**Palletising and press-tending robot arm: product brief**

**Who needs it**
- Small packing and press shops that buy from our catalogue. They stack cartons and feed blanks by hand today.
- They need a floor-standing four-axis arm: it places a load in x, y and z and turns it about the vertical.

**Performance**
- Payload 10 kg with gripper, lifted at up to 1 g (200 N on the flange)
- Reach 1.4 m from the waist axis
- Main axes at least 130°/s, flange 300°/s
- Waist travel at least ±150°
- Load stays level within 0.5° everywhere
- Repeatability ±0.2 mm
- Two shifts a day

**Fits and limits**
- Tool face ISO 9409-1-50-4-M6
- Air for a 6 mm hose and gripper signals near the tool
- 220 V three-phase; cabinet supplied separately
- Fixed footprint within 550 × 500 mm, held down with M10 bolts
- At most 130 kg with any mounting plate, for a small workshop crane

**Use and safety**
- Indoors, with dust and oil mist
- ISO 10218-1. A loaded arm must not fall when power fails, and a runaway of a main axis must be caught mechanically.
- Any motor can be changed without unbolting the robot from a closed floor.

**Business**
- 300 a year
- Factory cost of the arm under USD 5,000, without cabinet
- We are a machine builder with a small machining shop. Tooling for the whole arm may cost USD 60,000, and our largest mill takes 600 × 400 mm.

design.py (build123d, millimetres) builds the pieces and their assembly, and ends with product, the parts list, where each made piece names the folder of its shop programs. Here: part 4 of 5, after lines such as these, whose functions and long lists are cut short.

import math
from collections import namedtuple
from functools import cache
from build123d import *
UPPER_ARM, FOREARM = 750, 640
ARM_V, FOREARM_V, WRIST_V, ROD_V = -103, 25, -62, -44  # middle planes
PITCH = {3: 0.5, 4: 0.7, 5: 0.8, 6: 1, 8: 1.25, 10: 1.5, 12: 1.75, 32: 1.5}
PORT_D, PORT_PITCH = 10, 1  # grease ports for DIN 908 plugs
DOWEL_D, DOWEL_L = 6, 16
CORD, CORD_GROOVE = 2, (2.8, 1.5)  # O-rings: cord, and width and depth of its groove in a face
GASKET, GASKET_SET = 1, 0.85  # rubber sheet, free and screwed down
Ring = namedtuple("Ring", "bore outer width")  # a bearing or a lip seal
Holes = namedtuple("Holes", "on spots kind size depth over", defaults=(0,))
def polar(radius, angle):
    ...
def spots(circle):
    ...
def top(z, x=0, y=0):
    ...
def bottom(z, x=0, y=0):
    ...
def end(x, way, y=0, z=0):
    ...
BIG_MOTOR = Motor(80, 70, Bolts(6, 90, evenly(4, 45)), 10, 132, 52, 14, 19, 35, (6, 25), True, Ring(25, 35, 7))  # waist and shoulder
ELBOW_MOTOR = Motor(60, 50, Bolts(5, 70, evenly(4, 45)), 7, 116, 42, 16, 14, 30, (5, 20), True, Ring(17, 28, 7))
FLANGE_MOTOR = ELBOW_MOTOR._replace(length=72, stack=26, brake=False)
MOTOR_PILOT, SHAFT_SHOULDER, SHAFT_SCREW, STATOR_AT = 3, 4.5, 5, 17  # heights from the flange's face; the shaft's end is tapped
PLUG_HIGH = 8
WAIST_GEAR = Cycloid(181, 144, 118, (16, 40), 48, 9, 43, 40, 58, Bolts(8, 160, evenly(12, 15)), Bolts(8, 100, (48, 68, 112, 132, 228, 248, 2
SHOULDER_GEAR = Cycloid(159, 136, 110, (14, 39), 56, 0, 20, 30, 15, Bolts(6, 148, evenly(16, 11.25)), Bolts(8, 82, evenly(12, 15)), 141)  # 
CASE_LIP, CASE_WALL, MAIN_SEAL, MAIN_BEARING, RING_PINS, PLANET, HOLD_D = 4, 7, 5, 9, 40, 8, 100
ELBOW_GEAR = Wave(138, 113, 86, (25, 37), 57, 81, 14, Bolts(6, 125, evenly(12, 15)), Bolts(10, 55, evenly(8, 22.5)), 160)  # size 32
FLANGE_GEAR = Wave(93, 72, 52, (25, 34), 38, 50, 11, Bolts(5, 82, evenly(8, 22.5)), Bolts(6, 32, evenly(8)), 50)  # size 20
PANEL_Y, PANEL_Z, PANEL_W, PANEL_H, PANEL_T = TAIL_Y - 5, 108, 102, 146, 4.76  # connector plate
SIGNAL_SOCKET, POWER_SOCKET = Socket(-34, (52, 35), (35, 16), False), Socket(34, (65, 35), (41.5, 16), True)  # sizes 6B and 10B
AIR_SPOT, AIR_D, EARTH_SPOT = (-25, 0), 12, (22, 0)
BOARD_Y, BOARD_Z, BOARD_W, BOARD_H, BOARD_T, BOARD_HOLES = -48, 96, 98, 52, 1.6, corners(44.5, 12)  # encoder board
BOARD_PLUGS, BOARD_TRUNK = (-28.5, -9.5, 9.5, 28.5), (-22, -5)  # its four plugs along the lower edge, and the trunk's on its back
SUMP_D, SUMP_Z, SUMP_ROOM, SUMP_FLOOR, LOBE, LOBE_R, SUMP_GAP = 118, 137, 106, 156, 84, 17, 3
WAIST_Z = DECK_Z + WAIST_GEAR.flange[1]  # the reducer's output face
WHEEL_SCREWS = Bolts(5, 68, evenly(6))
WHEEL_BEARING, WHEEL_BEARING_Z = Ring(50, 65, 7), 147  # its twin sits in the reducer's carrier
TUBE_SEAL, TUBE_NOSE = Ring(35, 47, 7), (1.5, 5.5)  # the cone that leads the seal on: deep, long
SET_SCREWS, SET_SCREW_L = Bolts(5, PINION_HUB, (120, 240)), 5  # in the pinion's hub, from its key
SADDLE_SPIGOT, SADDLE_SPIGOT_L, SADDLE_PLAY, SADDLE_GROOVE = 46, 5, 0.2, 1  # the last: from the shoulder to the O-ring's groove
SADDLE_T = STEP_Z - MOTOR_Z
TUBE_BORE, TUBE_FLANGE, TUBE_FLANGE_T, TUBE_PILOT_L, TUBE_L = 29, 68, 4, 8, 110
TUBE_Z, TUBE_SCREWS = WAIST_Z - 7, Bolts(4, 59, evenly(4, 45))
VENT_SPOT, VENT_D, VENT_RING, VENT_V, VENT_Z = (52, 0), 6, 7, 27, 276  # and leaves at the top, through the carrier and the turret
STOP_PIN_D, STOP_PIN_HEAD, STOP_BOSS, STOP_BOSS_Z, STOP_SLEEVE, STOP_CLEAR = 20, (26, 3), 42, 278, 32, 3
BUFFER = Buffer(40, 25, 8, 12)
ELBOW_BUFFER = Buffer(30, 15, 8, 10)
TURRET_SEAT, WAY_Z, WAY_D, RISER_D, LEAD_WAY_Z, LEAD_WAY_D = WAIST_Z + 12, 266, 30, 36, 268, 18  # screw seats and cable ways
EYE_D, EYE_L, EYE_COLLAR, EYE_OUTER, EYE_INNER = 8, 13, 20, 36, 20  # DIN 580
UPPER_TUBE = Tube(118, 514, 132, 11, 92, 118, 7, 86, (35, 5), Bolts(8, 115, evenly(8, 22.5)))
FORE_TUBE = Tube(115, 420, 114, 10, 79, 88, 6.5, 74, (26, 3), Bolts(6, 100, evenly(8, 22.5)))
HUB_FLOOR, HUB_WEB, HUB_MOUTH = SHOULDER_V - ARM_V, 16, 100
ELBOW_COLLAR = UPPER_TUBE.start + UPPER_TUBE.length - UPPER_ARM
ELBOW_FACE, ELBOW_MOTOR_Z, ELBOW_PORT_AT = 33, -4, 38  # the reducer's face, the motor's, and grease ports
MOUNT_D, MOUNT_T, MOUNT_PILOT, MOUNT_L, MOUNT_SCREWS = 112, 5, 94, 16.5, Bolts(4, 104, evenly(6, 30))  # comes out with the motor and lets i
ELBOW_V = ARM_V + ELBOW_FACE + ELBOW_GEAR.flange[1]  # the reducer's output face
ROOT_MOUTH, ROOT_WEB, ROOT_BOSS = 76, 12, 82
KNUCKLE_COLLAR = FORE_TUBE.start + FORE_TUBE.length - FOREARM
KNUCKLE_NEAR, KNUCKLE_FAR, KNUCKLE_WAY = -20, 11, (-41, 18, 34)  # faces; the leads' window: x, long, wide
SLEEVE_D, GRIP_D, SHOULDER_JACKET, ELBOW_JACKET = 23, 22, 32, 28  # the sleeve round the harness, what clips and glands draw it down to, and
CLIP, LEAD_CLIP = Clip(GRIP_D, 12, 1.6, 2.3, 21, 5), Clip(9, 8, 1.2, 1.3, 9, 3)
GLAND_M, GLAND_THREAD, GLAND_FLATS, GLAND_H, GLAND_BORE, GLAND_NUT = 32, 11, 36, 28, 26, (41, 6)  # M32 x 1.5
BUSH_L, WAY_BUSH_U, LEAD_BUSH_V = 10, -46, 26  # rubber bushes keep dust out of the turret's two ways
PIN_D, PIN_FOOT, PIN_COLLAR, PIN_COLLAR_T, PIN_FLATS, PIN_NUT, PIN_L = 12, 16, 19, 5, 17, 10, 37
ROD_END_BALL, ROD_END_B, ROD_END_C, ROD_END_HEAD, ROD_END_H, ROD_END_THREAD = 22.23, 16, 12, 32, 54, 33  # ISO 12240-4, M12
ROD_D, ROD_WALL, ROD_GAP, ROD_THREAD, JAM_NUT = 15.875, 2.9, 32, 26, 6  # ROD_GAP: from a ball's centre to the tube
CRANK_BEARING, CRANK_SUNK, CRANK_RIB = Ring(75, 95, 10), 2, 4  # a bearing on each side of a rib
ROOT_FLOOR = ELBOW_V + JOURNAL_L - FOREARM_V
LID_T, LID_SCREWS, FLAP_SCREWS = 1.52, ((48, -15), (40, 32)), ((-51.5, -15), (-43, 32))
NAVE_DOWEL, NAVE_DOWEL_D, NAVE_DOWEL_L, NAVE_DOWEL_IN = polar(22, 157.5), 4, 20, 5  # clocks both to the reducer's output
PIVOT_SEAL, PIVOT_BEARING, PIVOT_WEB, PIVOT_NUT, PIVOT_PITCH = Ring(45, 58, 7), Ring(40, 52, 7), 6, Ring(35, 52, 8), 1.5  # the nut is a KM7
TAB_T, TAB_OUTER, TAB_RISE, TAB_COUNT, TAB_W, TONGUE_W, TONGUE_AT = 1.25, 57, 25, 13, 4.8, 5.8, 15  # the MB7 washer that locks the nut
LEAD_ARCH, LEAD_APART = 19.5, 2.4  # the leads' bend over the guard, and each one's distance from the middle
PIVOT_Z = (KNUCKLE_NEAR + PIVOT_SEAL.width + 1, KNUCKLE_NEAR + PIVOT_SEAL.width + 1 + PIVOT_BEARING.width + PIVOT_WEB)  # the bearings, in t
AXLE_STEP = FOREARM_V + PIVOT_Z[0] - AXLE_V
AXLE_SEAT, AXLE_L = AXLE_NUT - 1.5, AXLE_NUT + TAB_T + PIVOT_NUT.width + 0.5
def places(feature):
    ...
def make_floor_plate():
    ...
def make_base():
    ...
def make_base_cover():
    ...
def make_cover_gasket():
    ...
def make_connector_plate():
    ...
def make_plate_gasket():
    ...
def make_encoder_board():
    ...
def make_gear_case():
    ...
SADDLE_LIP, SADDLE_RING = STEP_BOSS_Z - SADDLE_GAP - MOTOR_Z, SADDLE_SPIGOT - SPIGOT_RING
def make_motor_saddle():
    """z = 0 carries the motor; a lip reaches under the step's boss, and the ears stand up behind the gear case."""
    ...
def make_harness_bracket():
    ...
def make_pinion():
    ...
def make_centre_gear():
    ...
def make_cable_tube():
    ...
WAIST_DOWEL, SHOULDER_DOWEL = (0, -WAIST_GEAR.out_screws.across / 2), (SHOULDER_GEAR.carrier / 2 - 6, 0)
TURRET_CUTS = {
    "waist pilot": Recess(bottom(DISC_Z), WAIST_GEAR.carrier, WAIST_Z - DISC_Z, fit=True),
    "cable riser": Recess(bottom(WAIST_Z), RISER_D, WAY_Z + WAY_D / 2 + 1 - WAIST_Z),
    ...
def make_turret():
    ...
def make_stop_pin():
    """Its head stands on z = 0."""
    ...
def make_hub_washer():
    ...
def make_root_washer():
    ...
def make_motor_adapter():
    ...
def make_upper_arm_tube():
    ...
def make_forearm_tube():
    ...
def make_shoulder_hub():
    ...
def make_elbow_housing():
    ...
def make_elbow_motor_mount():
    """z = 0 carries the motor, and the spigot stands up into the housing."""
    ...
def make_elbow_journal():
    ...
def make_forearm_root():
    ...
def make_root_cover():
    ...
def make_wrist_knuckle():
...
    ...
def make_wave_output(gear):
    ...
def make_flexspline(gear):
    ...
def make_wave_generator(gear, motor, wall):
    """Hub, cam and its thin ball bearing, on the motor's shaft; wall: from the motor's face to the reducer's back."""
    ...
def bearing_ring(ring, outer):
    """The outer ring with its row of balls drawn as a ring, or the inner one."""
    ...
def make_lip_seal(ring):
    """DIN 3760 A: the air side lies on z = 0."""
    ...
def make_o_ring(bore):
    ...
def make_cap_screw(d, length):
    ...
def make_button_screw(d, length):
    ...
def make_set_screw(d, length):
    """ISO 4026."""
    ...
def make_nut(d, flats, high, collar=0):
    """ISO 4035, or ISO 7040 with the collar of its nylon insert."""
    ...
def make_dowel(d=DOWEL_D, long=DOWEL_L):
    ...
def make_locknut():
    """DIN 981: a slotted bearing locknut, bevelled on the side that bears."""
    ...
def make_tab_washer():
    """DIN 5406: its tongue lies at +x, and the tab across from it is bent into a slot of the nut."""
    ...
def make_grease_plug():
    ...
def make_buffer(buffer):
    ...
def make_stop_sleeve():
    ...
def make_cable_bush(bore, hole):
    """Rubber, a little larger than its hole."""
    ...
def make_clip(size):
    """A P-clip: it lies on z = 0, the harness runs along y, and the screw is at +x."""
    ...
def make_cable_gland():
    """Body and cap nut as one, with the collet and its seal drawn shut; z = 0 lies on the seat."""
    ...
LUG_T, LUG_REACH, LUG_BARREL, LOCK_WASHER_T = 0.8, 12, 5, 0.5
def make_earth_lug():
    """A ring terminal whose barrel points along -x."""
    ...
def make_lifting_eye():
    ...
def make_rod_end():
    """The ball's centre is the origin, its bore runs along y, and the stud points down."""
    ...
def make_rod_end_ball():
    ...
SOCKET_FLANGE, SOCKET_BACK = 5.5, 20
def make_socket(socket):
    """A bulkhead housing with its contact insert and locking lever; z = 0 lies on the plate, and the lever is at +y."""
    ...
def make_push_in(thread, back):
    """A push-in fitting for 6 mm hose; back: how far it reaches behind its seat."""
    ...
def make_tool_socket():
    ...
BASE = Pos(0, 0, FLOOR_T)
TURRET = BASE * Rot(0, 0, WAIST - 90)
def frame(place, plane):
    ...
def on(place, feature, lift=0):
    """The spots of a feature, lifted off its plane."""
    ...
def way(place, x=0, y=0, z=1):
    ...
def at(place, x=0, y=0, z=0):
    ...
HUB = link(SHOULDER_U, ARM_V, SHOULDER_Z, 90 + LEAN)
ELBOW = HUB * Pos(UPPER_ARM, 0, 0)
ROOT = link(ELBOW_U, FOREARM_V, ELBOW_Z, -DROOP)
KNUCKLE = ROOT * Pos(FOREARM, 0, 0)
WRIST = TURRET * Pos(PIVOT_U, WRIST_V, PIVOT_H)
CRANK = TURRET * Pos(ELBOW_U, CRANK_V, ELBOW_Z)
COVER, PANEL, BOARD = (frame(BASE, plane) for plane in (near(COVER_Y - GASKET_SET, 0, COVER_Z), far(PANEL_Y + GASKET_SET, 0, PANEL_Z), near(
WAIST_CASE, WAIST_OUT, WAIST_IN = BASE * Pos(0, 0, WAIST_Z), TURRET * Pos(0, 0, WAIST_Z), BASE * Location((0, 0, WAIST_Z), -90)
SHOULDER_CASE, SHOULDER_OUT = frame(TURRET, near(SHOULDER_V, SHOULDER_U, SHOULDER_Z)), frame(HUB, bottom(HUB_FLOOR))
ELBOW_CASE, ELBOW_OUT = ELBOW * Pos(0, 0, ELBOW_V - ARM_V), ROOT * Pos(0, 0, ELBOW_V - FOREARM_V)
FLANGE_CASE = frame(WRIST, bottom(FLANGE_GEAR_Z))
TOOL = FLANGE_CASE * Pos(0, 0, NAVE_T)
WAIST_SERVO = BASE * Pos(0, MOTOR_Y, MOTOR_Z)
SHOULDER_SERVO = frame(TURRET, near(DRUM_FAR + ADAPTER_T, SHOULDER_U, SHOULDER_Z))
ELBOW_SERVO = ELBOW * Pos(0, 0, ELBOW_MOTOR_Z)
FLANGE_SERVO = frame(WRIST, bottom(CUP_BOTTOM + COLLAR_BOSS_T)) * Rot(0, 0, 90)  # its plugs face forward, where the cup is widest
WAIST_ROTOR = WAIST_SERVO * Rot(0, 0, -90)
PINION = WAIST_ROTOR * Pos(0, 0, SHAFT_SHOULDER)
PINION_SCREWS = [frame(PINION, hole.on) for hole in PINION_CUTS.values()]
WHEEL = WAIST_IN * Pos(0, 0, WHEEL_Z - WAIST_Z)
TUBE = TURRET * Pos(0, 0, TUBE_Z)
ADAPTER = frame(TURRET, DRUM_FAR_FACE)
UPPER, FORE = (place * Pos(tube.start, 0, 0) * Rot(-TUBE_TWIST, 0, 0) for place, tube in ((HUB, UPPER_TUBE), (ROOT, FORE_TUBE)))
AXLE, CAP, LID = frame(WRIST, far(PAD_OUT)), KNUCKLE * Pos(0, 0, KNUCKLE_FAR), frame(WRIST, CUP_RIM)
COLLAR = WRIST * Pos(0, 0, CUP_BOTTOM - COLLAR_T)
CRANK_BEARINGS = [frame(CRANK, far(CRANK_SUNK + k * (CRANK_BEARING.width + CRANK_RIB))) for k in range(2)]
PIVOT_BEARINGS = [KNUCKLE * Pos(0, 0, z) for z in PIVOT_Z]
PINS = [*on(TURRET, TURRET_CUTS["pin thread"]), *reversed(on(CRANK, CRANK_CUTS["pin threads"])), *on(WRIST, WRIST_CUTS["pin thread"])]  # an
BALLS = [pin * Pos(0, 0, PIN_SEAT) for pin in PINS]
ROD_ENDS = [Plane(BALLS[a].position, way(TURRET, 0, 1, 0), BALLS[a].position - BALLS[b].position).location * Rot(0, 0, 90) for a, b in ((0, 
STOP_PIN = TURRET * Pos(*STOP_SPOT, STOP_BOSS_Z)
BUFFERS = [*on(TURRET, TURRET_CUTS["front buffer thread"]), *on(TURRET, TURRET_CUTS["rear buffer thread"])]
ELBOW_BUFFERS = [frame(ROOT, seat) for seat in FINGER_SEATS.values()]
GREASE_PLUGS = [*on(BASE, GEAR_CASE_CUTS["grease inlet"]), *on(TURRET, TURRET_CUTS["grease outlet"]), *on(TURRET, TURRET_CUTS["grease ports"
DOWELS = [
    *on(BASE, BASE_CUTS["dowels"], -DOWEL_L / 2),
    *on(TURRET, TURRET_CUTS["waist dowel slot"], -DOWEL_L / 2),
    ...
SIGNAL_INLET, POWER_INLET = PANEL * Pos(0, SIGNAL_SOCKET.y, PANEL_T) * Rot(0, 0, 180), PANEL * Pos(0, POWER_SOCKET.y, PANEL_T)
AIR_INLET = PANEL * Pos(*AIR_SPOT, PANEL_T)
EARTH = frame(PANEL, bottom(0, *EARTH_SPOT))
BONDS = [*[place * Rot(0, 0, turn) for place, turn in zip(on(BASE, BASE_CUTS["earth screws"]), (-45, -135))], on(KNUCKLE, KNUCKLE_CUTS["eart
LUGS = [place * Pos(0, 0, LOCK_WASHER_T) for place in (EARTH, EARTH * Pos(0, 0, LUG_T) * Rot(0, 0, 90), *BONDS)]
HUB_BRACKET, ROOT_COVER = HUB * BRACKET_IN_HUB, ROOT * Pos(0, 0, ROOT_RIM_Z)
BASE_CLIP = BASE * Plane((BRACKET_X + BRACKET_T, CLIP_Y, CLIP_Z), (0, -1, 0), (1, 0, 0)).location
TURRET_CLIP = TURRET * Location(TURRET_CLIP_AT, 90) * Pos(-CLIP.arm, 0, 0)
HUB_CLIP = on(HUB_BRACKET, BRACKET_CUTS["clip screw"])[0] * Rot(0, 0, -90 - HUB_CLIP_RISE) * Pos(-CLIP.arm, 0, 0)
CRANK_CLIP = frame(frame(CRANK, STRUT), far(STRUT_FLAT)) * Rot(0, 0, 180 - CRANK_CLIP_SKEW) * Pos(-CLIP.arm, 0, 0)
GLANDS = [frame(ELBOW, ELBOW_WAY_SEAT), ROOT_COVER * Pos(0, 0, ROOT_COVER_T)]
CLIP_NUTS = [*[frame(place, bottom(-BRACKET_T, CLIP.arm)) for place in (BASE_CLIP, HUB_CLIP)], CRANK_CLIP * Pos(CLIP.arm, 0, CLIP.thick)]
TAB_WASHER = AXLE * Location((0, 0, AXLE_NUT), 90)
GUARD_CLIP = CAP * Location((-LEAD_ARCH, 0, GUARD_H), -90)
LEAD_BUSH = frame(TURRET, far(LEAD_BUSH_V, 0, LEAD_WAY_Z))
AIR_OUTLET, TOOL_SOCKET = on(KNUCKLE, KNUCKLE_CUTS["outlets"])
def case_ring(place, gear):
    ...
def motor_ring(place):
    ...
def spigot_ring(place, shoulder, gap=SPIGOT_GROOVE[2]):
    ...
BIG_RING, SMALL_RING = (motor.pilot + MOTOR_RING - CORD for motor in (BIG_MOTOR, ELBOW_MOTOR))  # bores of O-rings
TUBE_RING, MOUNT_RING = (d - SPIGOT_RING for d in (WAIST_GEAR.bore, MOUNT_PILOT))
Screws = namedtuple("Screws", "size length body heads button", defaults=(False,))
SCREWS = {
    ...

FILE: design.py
    "Lid screw": Screws(3, 8, "wrist", on(WRIST, WRIST_CUTS["lid screws"], LID_T) + on(WRIST, WRIST_CUTS["flap screws"], LID_T)),
    "Nave screw": Screws(6, 14, "flange", on(FLANGE_CASE, NAVE_CUTS["screw holes"])),
    "Tool flange screw": Screws(5, 10, "flange", on(TOOL, TOOL_CUTS["screw holes"])),
}


def copies(piece, where):
    return [place * piece for place in where]


def screws(name):
    size, length, _, heads, button = SCREWS[name]
    return copies((make_button_screw if button else make_cap_screw)(size, length), heads)


def motor_bearings(place, motor):
    return [place * Pos(0, 0, z) for z in (-5, motor_shield(motor))]


def motor_seal(place, motor):
    return place * Pos(0, 0, MOTOR_PILOT - motor.seal.width)


def main_bearings(place, gear):
    return [frame(place, bottom(MAIN_BEARING - DISCS_AT)), frame(place, top(-gear.back))]


def discs(place, gear):
    return [place * Pos(0, 0, -DISCS_AT - k * (disc_width(gear) + 0.55)) for k in (1, 2)]


def main_seal(gear):
    return Ring(gear.carrier - 0.8, 2 * case_bore(gear) + 0.3, MAIN_SEAL)


# ================================================================ harness
# The cabinet is left out. Its rails arrive at two sockets on the connector plate, which differ in size and gender:
#   220 V three-phase from one servo amplifier an axis, by the power socket: 5.7 A (17 A peak) to waist and shoulder on its 40 A pins and 1.5 mm2,
#     2.8 A (8.4 A) to the elbow and 1.6 A (4.8 A) to the flange on its 10 A pins and 0.75 mm2, each with its earth core.
#   24 V 2 A from the cabinet's supply through its brake relays, by the power socket: a pair in the power lead of waist, shoulder and elbow, 0.5 A each.
#   5 V 3 A from one supply in the cabinet, by the signal socket and the feedback trunk to the encoder board, which fuses it and passes it on with each axis'
#     data pair and screen in four feedback leads, 0.15 A each. The board's 3.6 V cell keeps the encoders' count of turns while the 5 V is off.
#   24 V 1 A with three inputs and three outputs of the controller, by the signal socket to the tool socket; air at 6 bar from the inlet to the outlet.
#   Earth: from the power socket to the plate's stud, on to the base, and from there to the forearm, on 2.5 mm2. Turret, upper arm and wrist have their motors' earth cores.
# A 16 A breaker feeds the amplifiers, and each trips on its motor's overload.
# The stop buttons on cabinet and pendant, and the door of the guard round the robot, open a two-channel safety relay. The amplifiers brake the arm at peak torque,
# and 0.5 s later the relay's contactors cut their 220 V and the brakes' 24 V (stop category 1).
# The clips in the base and on the turret grip the sleeved harness; the loop between them spreads the waist's turn over 0.5 m of torsion cable, which is rated for 360 degrees a metre.
# The shoulder's loop, 0.5 m, hangs between the clips on the turret and in the hub. At the elbow, 0.45 m from the housing's gland to the crank's clip take the shoulder's swing,
# and 0.45 m from there to the gland on the elbow's axis only twist. The flange motor's two leads are clipped to the nut's guard, and twist over 0.24 m: along the axle's bore and round a slack loop in the wrist.
Lead = namedtuple("Lead", "d finish strand")  # strand: the angle at which it lies round the harness' middle
POWER, FEEDBACK, AIR, BOND, SLEEVE = "black rubber", "black plastic", "blue plastic", "green plastic", "#4a4643 rubber"
STRAND_R, BIG_LEAD = 7, 8
LEADS = {
    "shoulder power": Lead(BIG_LEAD, POWER, None), "elbow power": Lead(6, POWER, 135), "tool signals": Lead(4.5, FEEDBACK, 180), "flange power": Lead(5, POWER, 90), "earth": Lead(3, BOND, 225),
    "air": Lead(6, AIR, 45), "shoulder feedback": Lead(4.5, FEEDBACK, 0), "elbow feedback": Lead(4.5, FEEDBACK, 315), "flange feedback": Lead(4.5, FEEDBACK, 270),
}


def stops(body, place, *points):
    """Points of a cable, each with its heading, on one body."""
    return [[body, at(place, *point), way(place, *Vector(heading).normalized())] for point, heading in points]


def strand(route, angle):
    """One lead of the harness: it keeps its place in the bundle, without twist, along the route."""
    side, laid = Vector() if angle is None else Vector(*polar(STRAND_R, angle)), []
    heading = Vector(0, 0, 1)
    for body, point, onward in route:
        turn = heading.cross(Vector(onward))
        if turn.length > 1e-4:
            side = side.rotate(Axis((0, 0, 0), turn), heading.get_angle(Vector(onward)))
        heading = Vector(onward)
        laid.append([body, [round(c, 2) for c in Vector(point) + side], onward])
    return laid


def mirrored(points, side):
    return [((side * x, y, z), (side * dx, dy, dz)) for (x, y, z), (dx, dy, dz) in points]


def in_clip(body, place, size=CLIP, sense=1, aside=0):
    """Both ends of the way through a clip."""
    return stops(body, place, *[((aside, k * sense * size.wide / 2, size.d / 2 + size.skin), (0, sense, 0)) for k in (-1, 1)])


def in_gland(body, k, sense=1):
    """Both ends of the way through a gland; sense: 1 if the harness leaves by its cap."""
    return stops(body, GLANDS[k], *[((0, 0, z), (0, 0, sense)) for z in (-GLAND_THREAD, GLAND_H)][::sense])


def past_motor(side, z, onward):
    """From the back of a socket round the waist motor, on one side of it."""
    climb = (onward - z) / 90
    return stops("base", BASE, *mirrored([((19, SOCKET_Y, z), (4, -3, 0)), ((48, 88, z + 40 * climb), (0, -1, climb)), ((48, 40, onward), (0, -2, climb))], side))


def from_board(k):
    """Down from one of the board's four plugs."""
    return stops("base", BOARD, ((BOARD_PLUGS[k], -BOARD_H / 2 + 2, BOARD_T + 3), (0, -1, 0)))


def board_to_clip(k):
    """Under the board's edge, up beside the clip and over into it."""
    x, y = 70 - 2 * k, -24 + 5 * (3 - k)
    return from_board(k) + stops("base", BASE, ((BOARD_PLUGS[k] + 22, -42, 62 - 4 * (3 - k)), (3, 1, 0)), ((x, y, 92), Z))


def into_plug(body, place, motor, k, side):
    """The end of a power (0) or feedback (1) lead, in the side of its plug."""
    return stops(body, place, (motor_plugs(motor)[k] + (8 * side, 0, 0), (-side, 0, 0)))


X, Y, Z = (1, 0, 0), (0, 1, 0), (0, 0, 1)
SOCKET_Y, SIGNAL_Z, POWER_Z = PANEL_Y + GASKET_SET + PANEL_T - SOCKET_BACK, PANEL_Z - SIGNAL_SOCKET.y, PANEL_Z - POWER_SOCKET.y
WAIST_LOOP = [
    *in_clip("base", BASE_CLIP)[:1], *stops("base", BASE_CLIP, ((0, CLIP.wide, CLIP.d / 2 + CLIP.skin), Y)),
    *stops("base", BASE, ((36, -30, 32), (-1, -6, -5)), ((-2, -64, 16), (-1, 0, 0)), ((-46, -32, 24), (0, 4, 1)), ((-20, 0, 60), (3, 0, 5)), ((0, 0, TUBE_Z - TUBE_L - 8), Z)),
    *stops("turret", TURRET, ((0, 0, TUBE_Z - 2), Z)),
]
THROUGH_WAIST = WAIST_LOOP + stops("turret", TURRET, ((-30, 0, WAY_Z), (-1, 0, 0)))
SHOULDER_LOOP = [
    *stops("turret", TURRET, ((WAY_BUSH_U - BUSH_L, 0, WAY_Z), (-1, 0, 0))), *in_clip("turret", TURRET_CLIP),
    *stops("turret", TURRET, ((-182, -52, 251), (-4, -9, -1)), ((-153, -158, 267), (8, -5, 2))),
    *stops("upper arm", HUB, ((-37, -40, -108), (1, 8, 2)), ((-13, 14, -63), (4, 3, 8))), *in_clip("upper arm", HUB_CLIP),
]
UP_THE_ARM = stops("upper arm", HUB, ((63, 20, 0), (10, 0, 1)), ((UPPER_TUBE.start + 40, 0, 0), X), ((UPPER_ARM + ELBOW_COLLAR - 38, 0, -6), X)) + in_gland("upper arm", 0)
MOTOR_LOOP = [
    *stops("upper arm", ELBOW, ((-51, 16, -129), (7, 4, -7))),
    *stops("crank", CRANK, ((53, -211, 42), (2, 5, 9)), ((-37, -84, 113), (-9, 6, 1))), *in_clip("crank", CRANK_CLIP),
]
ROOT_LOOP = stops("crank", CRANK, ((-163, 86, 53), (-6, 6, -7)), ((-160, 180, -4), (6, 8, -2)), ((-49, 206, -10), (10, -5, 1))) + in_gland("forearm", 1, -1)
ALONG_THE_FOREARM = stops("forearm", ROOT, ((34, 0, 10), X), ((FORE_TUBE.start, 0, 0), X), ((FOREARM + KNUCKLE_COLLAR - 12, 0, -3), X))
WRIST_LOOPS = (
    (((-4, 43, 10), (-3, -3, 2)), ((-29, 30, -17), (1, 1, -3)), ((9, 33, -28), (2, 0, 1)), ((29, 27, -9), (1, -1, 1))),
    (((-7, 46, 7), (-2, -3, 1)), ((-29, 35, -17), (1, 2, -5)), ((-1, 38, -30), (2, 0, 1)), ((27, 31, -3), (2, -2, 1))),
)
TO_ELBOW = THROUGH_WAIST + SHOULDER_LOOP + UP_THE_ARM
TO_KNUCKLE = TO_ELBOW + MOTOR_LOOP + ROOT_LOOP + ALONG_THE_FOREARM


def to_shoulder(k, u):
    """Out of the harness above the tube, and by the lead way to a plug under the motor."""
    plug = motor_plugs(BIG_MOTOR)[k]
    way_out = stops("turret", TURRET, ((u, 30, LEAD_WAY_Z), Y), ((u, 70, LEAD_WAY_Z), Y))
    sag = stops("turret", TURRET, ((10, 132, 276), (0, 3, 1))) if k else stops("turret", TURRET, ((14, 104, 292), (1, 3, 2)))
    return way_out + sag + stops("turret", SHOULDER_SERVO, (plug - (0, PLUG_HIGH / 2, 0), (0, 2, -1)))


def to_elbow_motor(k):
    return stops("upper arm", ELBOW, ((-50, -22, -100 - 14 * k), (5, -3, 0))) + into_plug("upper arm", ELBOW_SERVO, ELBOW_MOTOR, k, -1)


def up_the_window(y):
    """From the knuckle's neck up to the cover's face."""
    return stops("forearm", KNUCKLE, ((-3 * LEAD_ARCH, y, -7), X), ((-2 * LEAD_ARCH, y, KNUCKLE_FAR), Z))


def through_pivot(y):
    """Over the nut's guard and through its clip, then down its throat and along the axle's bore."""
    over = stops("forearm", GUARD_CLIP, ((-y, 0, LEAD_CLIP.d / 2 + LEAD_CLIP.skin), Y))
    return up_the_window(y) + over + stops("forearm", KNUCKLE, ((0, y, KNUCKLE_FAR), (0, 0, -1))) + stops("wrist", AXLE, ((y, 0, AXLE_STEP - 4), (0, 0, -1)))


def to_flange_motor(k):
    """From the axle's bore back, down and forward in a slack loop beside the motor, then round its corner: the power lead (0) into the side of its plug, the feedback lead (1) up into its own."""
    loop = stops("wrist", WRIST, *WRIST_LOOPS[k])
    if k:
        return loop + stops("wrist", FLANGE_SERVO, (motor_plugs(FLANGE_MOTOR)[k] + (0, 0, FLANGE_MOTOR.cap / 2 - 2), (0, 0, -1)))
    return loop + into_plug("wrist", FLANGE_SERVO, FLANGE_MOTOR, k, -1)


def to_outlet(place):
    return stops("forearm", place, ((0, 0, -22), Z), ((0, 0, -8), Z))


def from_lug(k, body="base", way=-1):
    """A wire's end in the barrel of an earth lug; way: -1 where it starts there."""
    return stops(body, LUGS[k], ((-LUG_REACH, 0, 2.2), (way, 0, 0)))


def in_harness(name, start, route, finish):
    lead = LEADS[name]
    return {"d": lead.d, "finish": lead.finish, "through": start + strand(route, lead.strand) + finish}


CABLES = [
    {"d": 3, "finish": BOND, "through": from_lug(0) + stops("base", PANEL, ((-4, POWER_SOCKET.y - POWER_SOCKET.cutout[1] / 2 + 1, -12), Y))},
    {"d": 3, "finish": BOND, "through": from_lug(1) + stops("base", BASE, ((47, 92, 122), (0, -1, 0)), ((62, 0, 148), (0, -4, 1)), ((62, -46, 154), (0, -1, 0))) + from_lug(2, way=1)},
    {"d": BIG_LEAD, "finish": POWER, "through": past_motor(1, POWER_Z - 11, 40)[:2] + stops("base", BASE, ((46, 42, 44), (-1, -8, -2))) + into_plug("base", WAIST_SERVO, BIG_MOTOR, 0, 1)},
    {"d": 7, "finish": FEEDBACK, "through": past_motor(-1, SIGNAL_Z - 11, 116) + stops("base", BOARD, ((*BOARD_TRUNK, -8), Z))},
    {"d": 4.5, "finish": FEEDBACK, "through": from_board(0) + stops("base", WAIST_SERVO, (motor_plugs(BIG_MOTOR)[1] - (0, PLUG_HIGH / 2, 0), Y))},
    in_harness("shoulder power", past_motor(1, POWER_Z - 2, 108), WAIST_LOOP, to_shoulder(0, 2.2)),
    in_harness("shoulder feedback", board_to_clip(1), WAIST_LOOP, to_shoulder(1, -4.1)),
    in_harness("elbow power", past_motor(1, POWER_Z + 5, 116), TO_ELBOW, to_elbow_motor(0)),
    in_harness("elbow feedback", board_to_clip(2), TO_ELBOW, to_elbow_motor(1)),
    in_harness("flange power", past_motor(1, POWER_Z + 11, 122), TO_KNUCKLE, through_pivot(LEAD_APART) + to_flange_motor(0)),
    in_harness("flange feedback", board_to_clip(3), TO_KNUCKLE, through_pivot(-LEAD_APART) + to_flange_motor(1)),
    in_harness("tool signals", past_motor(1, SIGNAL_Z - 10, 128), TO_KNUCKLE, to_outlet(TOOL_SOCKET)),
    in_harness("air", stops("base", AIR_INLET, ((0, 0, -18), (2, 0, -1))) + stops("base", BASE, ((24, 113, 106), (1, 0, 0)), ((54, 78, 108), (0, -1, 0)), ((54, 36, 114), (0, -1, 0))), TO_KNUCKLE, to_outlet(AIR_OUTLET)),
    in_harness("earth", from_lug(3) + stops("base", BASE, ((-62, -42, 146), (0, 1, 0)), ((-62, -22, 133), (1, 1, -3)), ((-36, -24, 122), (3, -1, 0)), ((14, -38, 122), X)), TO_KNUCKLE, up_the_window(12)[:1] + stops("forearm", KNUCKLE, ((-40, 12, 6), (1, 1, 3))) + from_lug(4, "forearm", 1)),
    {"d": SLEEVE_D, "finish": SLEEVE, "through": WAIST_LOOP},
    {"d": SLEEVE_D, "finish": SLEEVE, "through": THROUGH_WAIST[-1:] + SHOULDER_LOOP + UP_THE_ARM + MOTOR_LOOP + ROOT_LOOP},
    {"d": SLEEVE_D, "finish": SLEEVE, "through": ALONG_THE_FOREARM[1:]},
    {"d": SHOULDER_JACKET, "finish": SLEEVE, "through": SHOULDER_LOOP[3:-2]},
    {"d": ELBOW_JACKET, "finish": SLEEVE, "through": UP_THE_ARM[-1:] + MOTOR_LOOP[:-2]},
]


if __name__ == "__main__":
    assembly = Compound(children=[
        Location() * make_floor_plate(),  # Floor plate-1
        BASE * make_base(),  # Base-1
        COVER * make_base_cover(),  # Base cover-1
        COVER * Pos(0, 0, -GASKET_SET / 2 - GASKET / 2) * make_cover_gasket(),  # Cover gasket-1
        PANEL * make_connector_plate(),  # Connector plate-1
        PANEL * Pos(0, 0, -GASKET_SET / 2 - GASKET / 2) * make_plate_gasket(),  # Plate gasket-1
        SIGNAL_INLET * make_socket(SIGNAL_SOCKET),  # Heavy-duty socket-1
        POWER_INLET * make_socket(POWER_SOCKET),  # Power socket-1
        AIR_INLET * make_push_in(AIR_D, 18),  # Air inlet-1
        frame(PANEL, bottom(0, *AIR_SPOT)) * make_nut(AIR_D, 14, 4),  # Air inlet nut-1
        *copies(annulus(4.3, 8, 0, LOCK_WASHER_T), (EARTH, *BONDS)),  # Earth lock washer
        *copies(make_earth_lug(), LUGS),  # Earth lug
        LUGS[1] * Pos(0, 0, LUG_T) * make_nut(4, 7, 3.2),  # Earth nut-1
        *copies(make_harness_bracket(), (BASE, HUB_BRACKET)),  # Harness bracket
        *copies(make_clip(CLIP), (BASE_CLIP, TURRET_CLIP, HUB_CLIP, CRANK_CLIP)),  # Harness clip
        *copies(make_nut(CLIP.screw, 8, 4.7, 1.5), CLIP_NUTS),  # Clip nut
        BOARD * make_encoder_board(),  # Encoder board-1
        BASE * make_gear_case(),  # Gear case-1
        *copies(make_motor_housing(BIG_MOTOR), (WAIST_SERVO, SHOULDER_SERVO)),  # Servo 80 housing
        *copies(make_motor_stator(BIG_MOTOR), (WAIST_SERVO, SHOULDER_SERVO)),  # Servo 80 stator

        *copies(make_motor_rotor(BIG_MOTOR), (WAIST_ROTOR, SHOULDER_SERVO)),  # Servo 80 rotor
        *copies(make_motor_bearing(BIG_MOTOR), motor_bearings(WAIST_SERVO, BIG_MOTOR) + motor_bearings(SHOULDER_SERVO, BIG_MOTOR)),  # Servo 80 bearing
        *copies(make_lip_seal(BIG_MOTOR.seal), [motor_seal(place, BIG_MOTOR) for place in (WAIST_SERVO, SHOULDER_SERVO)]),  # Servo 80 oil seal
        *copies(make_motor_brake(BIG_MOTOR), (WAIST_SERVO, SHOULDER_SERVO)),  # Servo 80 brake
        *copies(make_motor_encoder(BIG_MOTOR), (WAIST_SERVO, SHOULDER_SERVO)),  # Servo 80 encoder
        *copies(make_key(BIG_MOTOR), [frame(place, key_seat(BIG_MOTOR)) for place in (WAIST_ROTOR, SHOULDER_SERVO)]),  # Key 6
        *copies(make_o_ring(BIG_RING), map(motor_ring, (SHOULDER_SERVO, ADAPTER))),  # Servo 80 O-ring
        WAIST_SERVO * make_motor_saddle(),  # Motor saddle-1
        *copies(make_o_ring(SADDLE_RING), (motor_ring(WAIST_SERVO * Pos(0, 0, MOTOR_PILOT)), spigot_ring(WAIST_SERVO, top(SADDLE_T), SADDLE_GROOVE))),  # Saddle O-ring
        PINION * make_pinion(),  # Pinion-1
        *copies(make_set_screw(SET_SCREWS.size, SET_SCREW_L), PINION_SCREWS),  # Pinion screw
        WHEEL * make_centre_gear(),  # Centre gear-1
        BASE * Pos(0, 0, WHEEL_BEARING_Z) * bearing_ring(WHEEL_BEARING, True),  # Gear bearing outer ring-1
        BASE * Pos(0, 0, WHEEL_BEARING_Z) * bearing_ring(WHEEL_BEARING, False),  # Gear bearing inner ring-1
        BASE * Pos(0, 0, SUMP_Z) * make_lip_seal(TUBE_SEAL),  # Tube seal-1
        WAIST_CASE * make_cycloid_case(WAIST_GEAR),  # Waist reducer case-1
        *copies(make_main_bearing(WAIST_GEAR), main_bearings(WAIST_CASE, WAIST_GEAR)),  # Waist main bearing
        frame(WAIST_CASE, bottom(-CASE_LIP)) * make_lip_seal(main_seal(WAIST_GEAR)),  # Waist main seal-1
        WAIST_OUT * make_cycloid_carrier(WAIST_GEAR, WAIST_DOWEL),  # Waist reducer carrier-1
        *copies(make_cycloid_disc(WAIST_GEAR), discs(WAIST_OUT, WAIST_GEAR)),  # Waist cycloid disc
        *copies(make_cycloid_crank(WAIST_GEAR), [WAIST_OUT * Pos(*spot) for spot in cranks(WAIST_GEAR)]),  # Waist crankshaft
        case_ring(WAIST_CASE, WAIST_GEAR) * make_o_ring(WAIST_GEAR.pilot - CASE_WALL - CORD),  # Waist O-ring-1
        WAIST_IN * make_input_sleeve(),  # Waist input sleeve-1
        WAIST_OUT * Pos(0, 0, INPUT_BEARING_Z) * bearing_ring(WHEEL_BEARING, True),  # Waist input bearing outer ring-1
        WAIST_IN * Pos(0, 0, INPUT_BEARING_Z) * bearing_ring(WHEEL_BEARING, False),  # Waist input bearing inner ring-1
        TUBE * make_cable_tube(),  # Cable tube-1
        spigot_ring(TUBE, bottom(0)) * make_o_ring(TUBE_RING),  # Tube O-ring-1
        TURRET * make_turret(),  # Turret-1
        WAIST_OUT * Pos(*VENT_SPOT, CORD_GROOVE[1] / 2) * make_o_ring(VENT_RING),  # Vent O-ring-1
        STOP_PIN * make_stop_pin(),  # Stop pin-1
        STOP_PIN * make_stop_sleeve(),  # Stop sleeve-1
        *copies(make_buffer(BUFFER), BUFFERS),  # Stop buffer
        *copies(make_lifting_eye(), on(TURRET, TURRET_CUTS["eye thread"])),  # Lifting eye
        ADAPTER * make_motor_adapter(),  # Motor adapter-1
        SHOULDER_CASE * make_cycloid_case(SHOULDER_GEAR),  # Shoulder reducer case-1
        *copies(make_main_bearing(SHOULDER_GEAR), main_bearings(SHOULDER_CASE, SHOULDER_GEAR)),  # Shoulder main bearing
        frame(SHOULDER_CASE, bottom(-CASE_LIP)) * make_lip_seal(main_seal(SHOULDER_GEAR)),  # Shoulder main seal-1
        SHOULDER_OUT * make_cycloid_carrier(SHOULDER_GEAR, SHOULDER_DOWEL),  # Shoulder reducer carrier-1
        *copies(make_cycloid_disc(SHOULDER_GEAR), discs(SHOULDER_OUT, SHOULDER_GEAR)),  # Shoulder cycloid disc
        *copies(make_cycloid_crank(SHOULDER_GEAR), [SHOULDER_OUT * Pos(*spot) for spot in cranks(SHOULDER_GEAR)]),  # Shoulder crankshaft
        case_ring(SHOULDER_CASE, SHOULDER_GEAR) * make_o_ring(SHOULDER_GEAR.pilot - CASE_WALL - CORD),  # Shoulder O-ring-1
        SHOULDER_SERVO * make_input_gear(),  # Shoulder input gear-1
        HUB * make_shoulder_hub(),  # Shoulder hub-1
        SHOULDER_OUT * Pos(0, 0, HUB_WEB) * make_hub_washer(),  # Hub washer-1
        UPPER * make_upper_arm_tube(),  # Upper arm tube-1
        ELBOW * make_elbow_housing(),  # Elbow housing-1
        ELBOW_SERVO * make_elbow_motor_mount(),  # Elbow motor mount-1
        spigot_ring(ELBOW_SERVO, top(MOUNT_T)) * make_o_ring(MOUNT_RING),  # Mount O-ring-1
        ELBOW_SERVO * make_motor_housing(ELBOW_MOTOR),  # Elbow servo housing-1
        ELBOW_SERVO * make_motor_stator(ELBOW_MOTOR),  # Elbow servo stator-1
        ELBOW_SERVO * make_motor_rotor(ELBOW_MOTOR),  # Elbow servo rotor-1
        *copies(make_motor_bearing(ELBOW_MOTOR), motor_bearings(ELBOW_SERVO, ELBOW_MOTOR)),  # Elbow servo bearing
        motor_seal(ELBOW_SERVO, ELBOW_MOTOR) * make_lip_seal(ELBOW_MOTOR.seal),  # Elbow servo oil seal-1
        ELBOW_SERVO * make_motor_brake(ELBOW_MOTOR),  # Elbow servo brake-1
        ELBOW_SERVO * make_motor_encoder(ELBOW_MOTOR),  # Elbow servo encoder-1
        ELBOW_SERVO * make_wave_generator(ELBOW_GEAR, ELBOW_MOTOR, ELBOW_V - ARM_V - ELBOW_GEAR.back - ELBOW_MOTOR_Z),  # Elbow wave generator-1
        ELBOW_CASE * make_wave_case(ELBOW_GEAR),  # Elbow reducer case-1
        ELBOW_CASE * make_wave_rollers(ELBOW_GEAR),  # Elbow crossed rollers-1
        ELBOW_OUT * make_wave_output(ELBOW_GEAR),  # Elbow reducer output-1
        ELBOW_OUT * make_flexspline(ELBOW_GEAR),  # Elbow flexspline-1
        case_ring(ELBOW_CASE, ELBOW_GEAR) * make_o_ring(ELBOW_GEAR.pilot - CASE_WALL - CORD),  # Elbow O-ring-1
        FLANGE_SERVO * make_motor_housing(FLANGE_MOTOR),  # Flange servo housing-1
        FLANGE_SERVO * make_motor_stator(FLANGE_MOTOR),  # Flange servo stator-1
        FLANGE_SERVO * make_motor_rotor(FLANGE_MOTOR),  # Flange servo rotor-1
        *copies(make_motor_bearing(FLANGE_MOTOR), motor_bearings(FLANGE_SERVO, FLANGE_MOTOR)),  # Flange servo bearing
        motor_seal(FLANGE_SERVO, FLANGE_MOTOR) * make_lip_seal(FLANGE_MOTOR.seal),  # Flange servo oil seal-1
        FLANGE_SERVO * make_motor_encoder(FLANGE_MOTOR),  # Flange servo encoder-1
        FLANGE_SERVO * make_wave_generator(FLANGE_GEAR, FLANGE_MOTOR, COLLAR_H - COLLAR_RECESS + 0.1),  # Flange wave generator-1
        FLANGE_CASE * make_wave_case(FLANGE_GEAR),  # Flange reducer case-1
        FLANGE_CASE * make_wave_rollers(FLANGE_GEAR),  # Flange crossed rollers-1
        FLANGE_CASE * make_wave_output(FLANGE_GEAR),  # Flange reducer output-1
        FLANGE_CASE * make_flexspline(FLANGE_GEAR),  # Flange flexspline-1
        case_ring(FLANGE_CASE, FLANGE_GEAR) * make_o_ring(FLANGE_GEAR.pilot - CASE_WALL - CORD),  # Flange O-ring-1
        *copies(make_key(ELBOW_MOTOR), [frame(place, key_seat(ELBOW_MOTOR)) for place in (ELBOW_SERVO, FLANGE_SERVO)]),  # Key 5
        *copies(make_o_ring(SMALL_RING), map(motor_ring, (ELBOW_SERVO, FLANGE_SERVO))),  # Servo 60 O-ring
        ELBOW_OUT * make_elbow_journal(),  # Elbow journal-1
        CRANK * make_crank(),  # Crank-1
        *copies(bearing_ring(CRANK_BEARING, True), CRANK_BEARINGS),  # Crank bearing outer ring
        *copies(bearing_ring(CRANK_BEARING, False), CRANK_BEARINGS),  # Crank bearing inner ring
        *copies(make_buffer(ELBOW_BUFFER), ELBOW_BUFFERS),  # Elbow buffer
        ROOT * make_forearm_root(),  # Forearm root-1
        ROOT * Pos(0, 0, ROOT_FLOOR + ROOT_WEB) * make_root_washer(),  # Root washer-1
        ROOT_COVER * make_root_cover(),  # Root cover-1
        FORE * make_forearm_tube(),  # Forearm tube-1
        KNUCKLE * make_wrist_knuckle(),  # Wrist knuckle-1
        *copies(bearing_ring(PIVOT_BEARING, True), PIVOT_BEARINGS),  # Pivot bearing outer ring
        *copies(bearing_ring(PIVOT_BEARING, False), PIVOT_BEARINGS),  # Pivot bearing inner ring
        KNUCKLE * Pos(0, 0, KNUCKLE_NEAR) * make_lip_seal(PIVOT_SEAL),  # Pivot seal-1
        CAP * make_knuckle_cover(),  # Knuckle cover-1
        AIR_OUTLET * make_push_in(PORT_D, 8),  # Air outlet-1
        TOOL_SOCKET * make_tool_socket(),  # Tool socket-1
        AXLE * make_wrist_axle(),  # Wrist axle-1
        KNUCKLE * Pos(0, 0, PIVOT_Z[1] - PIVOT_WEB) * make_pivot_spacer(),  # Pivot spacer-1
        TAB_WASHER * make_tab_washer(),  # Pivot tab washer-1
        TAB_WASHER * Pos(0, 0, TAB_T) * make_locknut(),  # Pivot locknut-1
        CAP * make_nut_guard(),  # Nut guard-1
        GUARD_CLIP * make_clip(LEAD_CLIP),  # Lead clip-1
        WRIST * make_wrist_housing(),  # Wrist housing-1
        LID * make_wrist_lid(),  # Wrist lid-1
        COLLAR * make_wrist_collar(),  # Wrist collar-1
        FLANGE_CASE * make_flange_nave(),  # Flange nave-1
        FLANGE_CASE * Pos(*NAVE_DOWEL, -NAVE_DOWEL_IN) * make_dowel(NAVE_DOWEL_D, NAVE_DOWEL_L),  # Nave dowel-1
        TOOL * make_tool_flange(),  # Tool flange-1
        *copies(make_rod_pin(), PINS),  # Rod pin
        *copies(make_rod_end_ball(), BALLS[::2]),  # Rod end ball
        *copies(make_rod_end(), ROD_ENDS[::2]),  # Rod end
        *copies(make_rod_end_ball(), BALLS[1::2]),  # Left rod end ball
        *copies(make_rod_end(), ROD_ENDS[1::2]),  # Left rod end
        *copies(annulus(10.5, 20, 0, 2), [ball * Pos(0, 0, ROD_END_B / 2) for ball in BALLS]),  # Pin washer
        *copies(make_nut(PIN_NUT, 16, 8.4, 3), [ball * Pos(0, 0, ROD_END_B / 2 + 2) for ball in BALLS]),  # Pin nut
        *copies(make_nut(PIN_D, 18, JAM_NUT), [place * Pos(0, 0, -ROD_GAP) for place in ROD_ENDS[::2]]),  # Jam nut
        *copies(make_nut(PIN_D, 18, JAM_NUT), [place * Pos(0, 0, -ROD_GAP) for place in ROD_ENDS[1::2]]),  # Left jam nut
        frame(ROD_ENDS[0], bottom(-ROD_GAP)) * make_rear_rod(),  # Rear rod-1
        frame(ROD_ENDS[2], bottom(-ROD_GAP)) * make_top_rod(),  # Top rod-1
        frame(TURRET, end(WAY_BUSH_U, -1, 0, WAY_Z)) * make_cable_bush(SLEEVE_D, WAY_D),  # Cable bush 30-1
        LEAD_BUSH * make_cable_bush(LEAD_WAY_D - 5, LEAD_WAY_D),  # Cable bush 18-1
        *copies(make_cable_gland(), GLANDS),  # Cable gland
        frame(ROOT_COVER, bottom(0)) * make_nut(GLAND_M, *GLAND_NUT),  # Gland nut-1
        *copies(make_grease_plug(), GREASE_PLUGS),  # Grease plug
        *copies(make_dowel(), DOWELS),  # Dowel
        *screws("Anchor screw"),  # Anchor screw
        *screws("Cover screw"),  # Cover screw
        *screws("Plate screw"),  # Plate screw
        *screws("Socket screw"),  # Socket screw
        *screws("Earth screw"),  # Earth screw
        *screws("Base bond screw"),  # Base bond screw
        *screws("Bracket screw"),  # Bracket screw
        *screws("Clip screw"),  # Clip screw
        *screws("Board screw"),  # Board screw
        *screws("Waist motor screw"),  # Waist motor screw
        *screws("Saddle screw"),  # Saddle screw
        *screws("Centre gear screw"),  # Centre gear screw
        *screws("Waist case screw"),  # Waist case screw
        *screws("Lobe screw"),  # Lobe screw
        *screws("Cable tube screw"),  # Cable tube screw
        *screws("Turret screw"),  # Turret screw
        *screws("Turret clip screw"),  # Turret clip screw
        *screws("Shoulder case screw"),  # Shoulder case screw
        *screws("Shoulder motor screw"),  # Shoulder motor screw
        *screws("Input gear screw"),  # Input gear screw
        *screws("Hub screw"),  # Hub screw
        *screws("Hub bracket screw"),  # Hub bracket screw
        *screws("Hub clip screw"),  # Hub clip screw
        *screws("Lower flange screw"),  # Lower flange screw
        *screws("Upper flange screw"),  # Upper flange screw
        *screws("Elbow case screw"),  # Elbow case screw
        *screws("Mount screw"),  # Mount screw
        *screws("Elbow motor screw"),  # Elbow motor screw
        *screws("Elbow cam screw"),  # Elbow cam screw
        *screws("Crank clip screw"),  # Crank clip screw
        *screws("Root screw"),  # Root screw
        *screws("Root cover screw"),  # Root cover screw
        *screws("Root flange screw"),  # Root flange screw
        *screws("Knuckle flange screw"),  # Knuckle flange screw
        *screws("Forearm bond screw"),  # Forearm bond screw
        *screws("Guard screw"),  # Guard screw
        *screws("Lead clip screw"),  # Lead clip screw
        *screws("Knuckle cover screw"),  # Knuckle cover screw
        *screws("Axle screw"),  # Axle screw
        *screws("Flange case screw"),  # Flange case screw
        *screws("Flange motor screw"),  # Flange motor screw
        *screws("Flange cam screw"),  # Flange cam screw
        *screws("Lid screw"),  # Lid screw
        *screws("Nave screw"),  # Nave screw
        *screws("Tool flange screw"),  # Tool flange screw
    ])

    # ============================================================ the product
    BLUE, PALE, SILVER, BLACK, STEEL = "#27507f paint", "#b4b6ae paint", "#d2d3d5 paint", "blackened steel", "ground steel"
    CAST_IRON, CAST_ALLOY, BAR_ALLOY = "ductile iron", "aluminium A356", "aluminium 6061-T6"  # the foundry quenches and ages its A356 to T6
    MADE = {
        "Floor plate": ("mild steel S235", "#8a7a74 paint"), "Base": (CAST_IRON, BLUE), "Gear case": (CAST_IRON, BLUE), "Turret": (CAST_IRON, BLUE),
        **dict.fromkeys(("Shoulder hub", "Upper arm tube", "Elbow housing", "Crank", "Forearm root", "Forearm tube", "Wrist knuckle", "Wrist housing"), (CAST_ALLOY, BLUE)),
        "Motor adapter": (BAR_ALLOY, "#4a5f80 paint"), **dict.fromkeys(("Elbow motor mount", "Wrist collar"), (BAR_ALLOY, BLUE)), "Knuckle cover": (BAR_ALLOY, SILVER),
        "Base cover": ("aluminium 5052-H32", PALE), "Wrist lid": ("aluminium 5052-H32", BLUE), "Connector plate": ("mild steel S235", "zinc steel"), "Harness bracket": ("steel DC01", "zinc steel"),
        "Root cover": ("steel DC01", BLUE), "Nut guard": ("acetal (POM)", "white plastic"), "Pivot spacer": ("steel C45", STEEL), "Motor saddle": (BAR_ALLOY, "aluminium"),
        "Cover gasket": ("rubber NBR", "black rubber"), "Plate gasket": ("rubber NBR", "black rubber"), "Encoder board": ("FR4", "green plastic"),
        **dict.fromkeys(("Pinion", "Centre gear"), ("case-hardening steel 16MnCr5", "hardened steel")), **dict.fromkeys(("Hub washer", "Root washer"), ("structural steel S355", BLACK)),
        **dict.fromkeys(("Cable tube", "Stop pin", "Elbow journal", "Flange nave", "Tool flange"), ("steel C45", BLACK)),
        "Wrist axle": ("alloy steel 42CrMo4", BLACK), "Rod pin": ("alloy steel 42CrMo4", BLACK),
        "Top rod": ("mild steel S235", "#55504e paint"), "Rear rod": ("mild steel S235", "#55504e paint"),
    }

    def thread(male, d, start, stop, pitch=None, **more):
        return {"male": male, "d": d, "pitch": pitch or PITCH[d], "from": list(start), "to": list(stop), **more}

    def tapped_holes(circle, z0, z1):
        return [thread(False, circle.size, (x, y, z0), (x, y, z1)) for x, y in spots(circle)]

    def cut_threads(cuts):
        return [thread(False, h.size, at(spot), at(spot, z=-h.depth), PORT_PITCH if h.kind == "port" else None) for h in cuts.values() if isinstance(h, Holes) and h.kind.startswith(("tap", "port")) for spot in places(h)]

    def part(bought, grams, finish=STEEL, material="steel", **more):
        return {"bought": bought, "grams": grams, "finish": finish, "material": material, **more}

    def servo(name, bought, motor, grams):
        shares = {"housing": (0.26, SILVER, "aluminium"), "stator": (0.24, "copper", "copper and electrical steel"), "rotor": (0.22, STEEL, "steel"), "bearing": (0.015, STEEL, "bearing steel"), "encoder": (0.04, "black plastic", "PBT-GF30"), "oil seal": (0.002, "black rubber", "rubber FKM")}
        if motor.brake:
            shares["brake"] = (0.2, BLACK, "steel")
        pieces = {f"{name} {what}": part(bought, round(share * grams), finish, material) for what, (share, finish, material) in shares.items()}
        pieces[f"{name} rotor"]["threads"] = [thread(False, SHAFT_SCREW, (0, 0, motor.reach), (0, 0, motor.reach - 15))]
        return pieces

    def cycloid(name, bought, gear, finish, grams, threads=()):
        return {
            f"{name} reducer case": part(bought, grams[0], finish),
            f"{name} reducer carrier": part(bought, grams[1], BLACK, threads=[*tapped_holes(gear.out_screws, 0, -15.5), *threads]),
            f"{name} cycloid disc": part(bought, grams[2]),
            f"{name} crankshaft": part(bought, grams[3]),
            f"{name} main bearing": part(bought, 150),
            f"{name} main seal": part(bought, 25, "black rubber", "rubber FKM"),
            f"{name} O-ring": {"bought": f"ORING {gear.pilot - CASE_WALL - CORD}x{CORD}"},
        }

    def wave(name, bought, gear, finish, grams):
        return {
            f"{name} reducer case": part(bought, round(0.6 * grams), finish),
            f"{name} reducer output": part(bought, round(0.24 * grams), BLACK, threads=tapped_holes(gear.out_screws, 0, -gear.out_screws.size - 6)),
            f"{name} crossed rollers": part(bought, round(0.03 * grams)),
            f"{name} flexspline": part(bought, round(0.04 * grams)),
            f"{name} wave generator": part(bought, round(0.09 * grams)),
            f"{name} O-ring": {"bought": f"ORING {gear.pilot - CASE_WALL - CORD}x{CORD}"},
        }

    def bearing(name, bought, grams):
        return {f"{name} outer ring": part(bought, round(0.6 * grams), material="bearing steel"), f"{name} inner ring": part(bought, round(0.4 * grams), material="bearing steel")}

    WAIST_UNIT = "cycloidal reducer, hollow, size 27C, 36.57 to 1, 265 N m, with main bearings"
    SHOULDER_UNIT = "cycloidal reducer, size 42N, 141 to 1, 412 N m, with main bearings and input gear"
    ROD_END_UNIT, LEFT_END_UNIT = "spherical rod end SA12T/K, M12 stud, bore 12, PTFE lined", "spherical rod end SAL12T/K, M12 left-hand stud, bore 12, PTFE lined"
    AIR_UNIT = "push-in bulkhead fitting for 6 mm hose, M12x1, with nut"
    pieces = {
        **{name: {"folder": name.lower().replace(" ", "_"), "material": material, "finish": finish} for name, (material, finish) in MADE.items()},
        **{name: {"bought": f"{'ISO7380' if s.button else 'ISO4762'} M{s.size}x{s.length}", "finish": BLACK} for name, s in SCREWS.items()},
        **servo("Servo 80", "AC servo motor, 80 frame, 220 V 1 kW, 3.18 N m at 3000 rpm, 5000 rpm at most, oil seal, 24 V brake of 4 N m, 17-bit multi-turn encoder", BIG_MOTOR, 3400),
        **servo("Elbow servo", "AC servo motor, 60 frame, 220 V 400 W, 1.27 N m at 3000 rpm, 5000 rpm at most, oil seal, 24 V brake of 1.5 N m, 17-bit multi-turn encoder", ELBOW_MOTOR, 1600),
        **servo("Flange servo", "AC servo motor, 60 frame, 220 V 200 W, 0.64 N m, 3000 rpm, oil seal, 17-bit multi-turn encoder", FLANGE_MOTOR, 950),
        **cycloid("Waist", WAIST_UNIT, WAIST_GEAR, BLUE, (3100, 2600, 780, 130), tapped_holes(TUBE_SCREWS, TUBE_Z - WAIST_Z, TUBE_Z - WAIST_Z - 8)),
        "Waist input sleeve": part(WAIST_UNIT, 520, threads=tapped_holes(WHEEL_SCREWS, WHEEL_TOP, WHEEL_TOP + 8)),
        **bearing("Waist input bearing", WAIST_UNIT, 52),
        **cycloid("Shoulder", SHOULDER_UNIT, SHOULDER_GEAR, BLACK, (2240, 1790, 750, 170)),
        "Shoulder input gear": part(SHOULDER_UNIT, 140),
        **wave("Elbow", "strain wave reducer unit, size 32, 160 to 1, 137 N m, with crossed roller bearing", ELBOW_GEAR, BLACK, 3200),
        **wave("Flange", "strain wave reducer unit, size 20, 50 to 1, 25 N m, with crossed roller bearing", FLANGE_GEAR, "#24405f paint", 980),
        **bearing("Gear bearing", "thin section ball bearing 6810, 50 x 65 x 7", 52),
        **bearing("Crank bearing", "thin section ball bearing 6815-2RS, 75 x 95 x 10", 149),
        **bearing("Pivot bearing", "thin section angular contact ball bearing 71808, 40 x 52 x 7", 33),
        "Tube seal": part("rotary shaft seal 35 x 47 x 7, type A, fkm", 11, "black rubber", "rubber FKM"),
        "Pivot seal": part("rotary shaft seal 45 x 58 x 7, type A, fkm", 14, "black rubber", "rubber FKM"),
        "Servo 80 O-ring": {"bought": f"ORING {BIG_RING}x{CORD}"},
        "Servo 60 O-ring": {"bought": f"ORING {SMALL_RING}x{CORD}"},
        "Tube O-ring": {"bought": f"ORING {TUBE_RING}x{CORD}"},
        "Saddle O-ring": {"bought": f"ORING {SADDLE_RING}x{CORD}"},
        "Mount O-ring": {"bought": f"ORING {MOUNT_RING}x{CORD}"},
        "Vent O-ring": {"bought": f"ORING {VENT_RING}x{CORD}"},
        "Pinion screw": {"bought": f"ISO4026 M{SET_SCREWS.size}x{SET_SCREW_L}", "finish": BLACK},
        "Key 6": part("parallel key DIN6885 A 6x6x25", 7),
        "Key 5": part("parallel key DIN6885 A 5x5x20", 4),
        "Pivot locknut": part("slotted bearing locknut DIN981 KM7, M35x1.5", 58, BLACK, threads=[thread(False, PIVOT_NUT.bore, (0, 0, 0), (0, 0, PIVOT_NUT.width), PIVOT_PITCH)]),
        "Pivot tab washer": part("tab washer DIN5406 MB7, 35 x 57 x 1.25", 11, "zinc steel"),
        "Rod end": part(ROD_END_UNIT, 59, "zinc steel", threads=[thread(True, PIN_D, (0, 0, -ROD_END_H), (0, 0, ROD_END_THREAD - ROD_END_H))]),
        "Rod end ball": part(ROD_END_UNIT, 26, "chrome", "bearing steel"),
        "Left rod end": part(LEFT_END_UNIT, 59, "zinc steel", threads=[thread(True, PIN_D, (0, 0, -ROD_END_H), (0, 0, ROD_END_THREAD - ROD_END_H), hand="left")]),
        "Left rod end ball": part(LEFT_END_UNIT, 26, "chrome", "bearing steel"),
        "Left jam nut": part("thin hexagon nut DIN439 M12, left-hand", 8, BLACK, threads=[thread(False, PIN_D, (0, 0, 0), (0, 0, JAM_NUT), hand="left")]),
        "Pin washer": {"bought": "ISO7089 M10"},
        "Pin nut": {"bought": "ISO7040 M10", "finish": BLACK},
        "Jam nut": {"bought": "ISO4035 M12", "finish": BLACK},
        "Dowel": {"bought": f"ISO2338 {DOWEL_D}x{DOWEL_L}"},
        "Nave dowel": {"bought": f"ISO2338 {NAVE_DOWEL_D}x{NAVE_DOWEL_L}"},
        "Grease plug": part("screw plug DIN908 M10x1, steel, hexagon socket 5, with moulded-in seal", 7, "zinc steel", threads=[thread(True, PORT_D, (0, 0, 0), (0, 0, -8), PORT_PITCH)]),
        **{name: part(f"stop buffer {b.d} x {b.long}, polyurethane 90 Shore A on a steel foot, M{b.stud} stud", grams, "black plastic", "polyurethane on steel", threads=[thread(True, b.stud, (0, 0, 0), (0, 0, -b.stud_long))])
           for name, b, grams in (("Stop buffer", BUFFER, 58), ("Elbow buffer", ELBOW_BUFFER, 25))},
        "Stop sleeve": part(f"polyurethane bush 90 Shore A, {STOP_PIN_D} x {STOP_SLEEVE}", 19, "black plastic", "TPU"),
        "Lifting eye": part("eye bolt DIN580 M8, 140 kg, steel C15E, zinc-plated", 47, "zinc steel", threads=[thread(True, EYE_D, (0, 0, -EYE_L), (0, 0, 0))]),
        **{f"Cable bush {hole}": part(f"split cable bush, rubber, for a {hole} mm hole", grams, "black rubber", "rubber NBR") for hole, grams in ((LEAD_WAY_D, 1.5), (WAY_D, 3))},
        "Harness clip": part("rubber-lined steel cable clamp, black, 22 mm, for an M5 screw", 11, BLACK),
        "Lead clip": part("nylon cable clamp, 9 mm, for an M3 screw", 0.8, "black plastic", "PA6"),
        "Cable gland": part("cable gland M32x1.5, polyamide, with a collet and seal that clamp 18 to 25 mm", 24, "black plastic", "PA6", threads=[thread(True, GLAND_M, (0, 0, 0), (0, 0, -GLAND_THREAD))]),
        "Gland nut": part("locknut M32x1.5 for a cable gland, polyamide", 5, "black plastic", "PA6", threads=[thread(False, GLAND_M, (0, 0, 0), (0, 0, GLAND_NUT[1]))]),
        "Earth lock washer": part("serrated lock washer DIN6798 A 4.3", 0.14, "zinc steel"),
        "Earth lug": part("crimp ring lug for an M4 stud, 2.5 mm2", 0.9, "tin", "copper"),
        "Clip nut": {"bought": "ISO7040 M5"},
        "Earth nut": {"bought": "ISO4032 M4"},
        "Heavy-duty socket": part("heavy-duty bulkhead connector, size 6B, 24 female contacts and earth, 250 V 10 A, keyed", 150, "grey paint", "aluminium"),
        "Power socket": part("heavy-duty bulkhead connector, size 10B, modular, 6 pins of 690 V 40 A, 12 pins of 250 V 10 A and earth, keyed", 190, "grey paint", "aluminium"),
        "Air inlet": part(AIR_UNIT, 16, "nickel", "brass", threads=[thread(True, AIR_D, (0, 0, 0), (0, 0, -18), 1)]),
        "Air inlet nut": part(AIR_UNIT, 2, "nickel", "brass", threads=[thread(False, AIR_D, (0, 0, 0), (0, 0, 4), 1)]),
        "Air outlet": part("bulkhead fitting M10x1 for 6 mm hose, push-in outside and barb inside", 11, "nickel", "brass", threads=[thread(True, PORT_D, (0, 0, 0), (0, 0, -8), PORT_PITCH)]),
        "Tool socket": part("circular panel socket M8, 8 poles, keyed, 30 V 1.5 A, rear thread M10x1", 12, "nickel", "brass", threads=[thread(True, PORT_D, (0, 0, 0), (0, 0, -8), PORT_PITCH)]),
    }
    pieces["Rod pin"]["threads"] = [thread(True, PIN_D, (0, 0, -PIN_FOOT), (0, 0, -PIN_RELIEF[0])), thread(True, PIN_NUT, (0, 0, PIN_COLLAR_T + PIN_SEAT_L + PIN_RELIEF[0]), (0, 0, PIN_L))]
    pieces["Wrist axle"]["threads"] = [thread(True, PIVOT_NUT.bore, (0, 0, AXLE_SEAT + AXLE_RELIEF[0]), (0, 0, AXLE_L), PIVOT_PITCH)]

    for name, cuts, key in (("Turret", TURRET_CUTS, "pin thread"), ("Crank", CRANK_CUTS, "pin threads"), ("Wrist housing", WRIST_CUTS, "pin thread")):
        pieces[name]["threads"] = cut_threads({key: cuts[key]})
    for name, centres in (("Top rod", FOREARM), ("Rear rod", UPPER_ARM)):
        pieces[name]["threads"] = [{**cut, "hand": hand} for hand, cut in zip(("right", "left"), cut_threads(rod_cuts(centres)))]

    def each(name, *numbers):
        """Copies by name: those numbered, or all of a set of screws."""
        return [f"{name}-{n}" for n in numbers or range(1, len(SCREWS[name].heads) + 1)]

    def firsts(*names):
        return [f"{name}-1" for name in names]

    def stator_side(name, n=1):
        return [f"{name} {what}-{n}" for what in ("housing", "stator", "encoder", "brake", "oil seal") if f"{name} {what}" in pieces] + each(f"{name} bearing", 2 * n - 1, 2 * n)

    def case_side(name):
        return firsts(f"{name} reducer case", f"{name} main seal") + each(f"{name} main bearing", 1, 2)

    def carrier_side(name):
        return firsts(f"{name} reducer carrier") + each(f"{name} cycloid disc", 1, 2) + each(f"{name} crankshaft", 1, 2, 3)

    def rod_end(n):
        """Eye, ball and jam nut on that pin: left-hand on the second of each rod."""
        return [f"{name if n % 2 else 'Left ' + name.lower()}-{(n + 1) // 2}" for name in ("Rod end", "Rod end ball", "Jam nut")]

    def wave_unit(name):
        return firsts(f"{name} reducer case", f"{name} crossed rollers", f"{name} reducer output", f"{name} flexspline")

    def pin_set(*numbers):
        return [copy for name in ("Rod pin", "Pin washer", "Pin nut") for copy in each(name, *numbers)] + [rod_end(n)[1] for n in numbers]
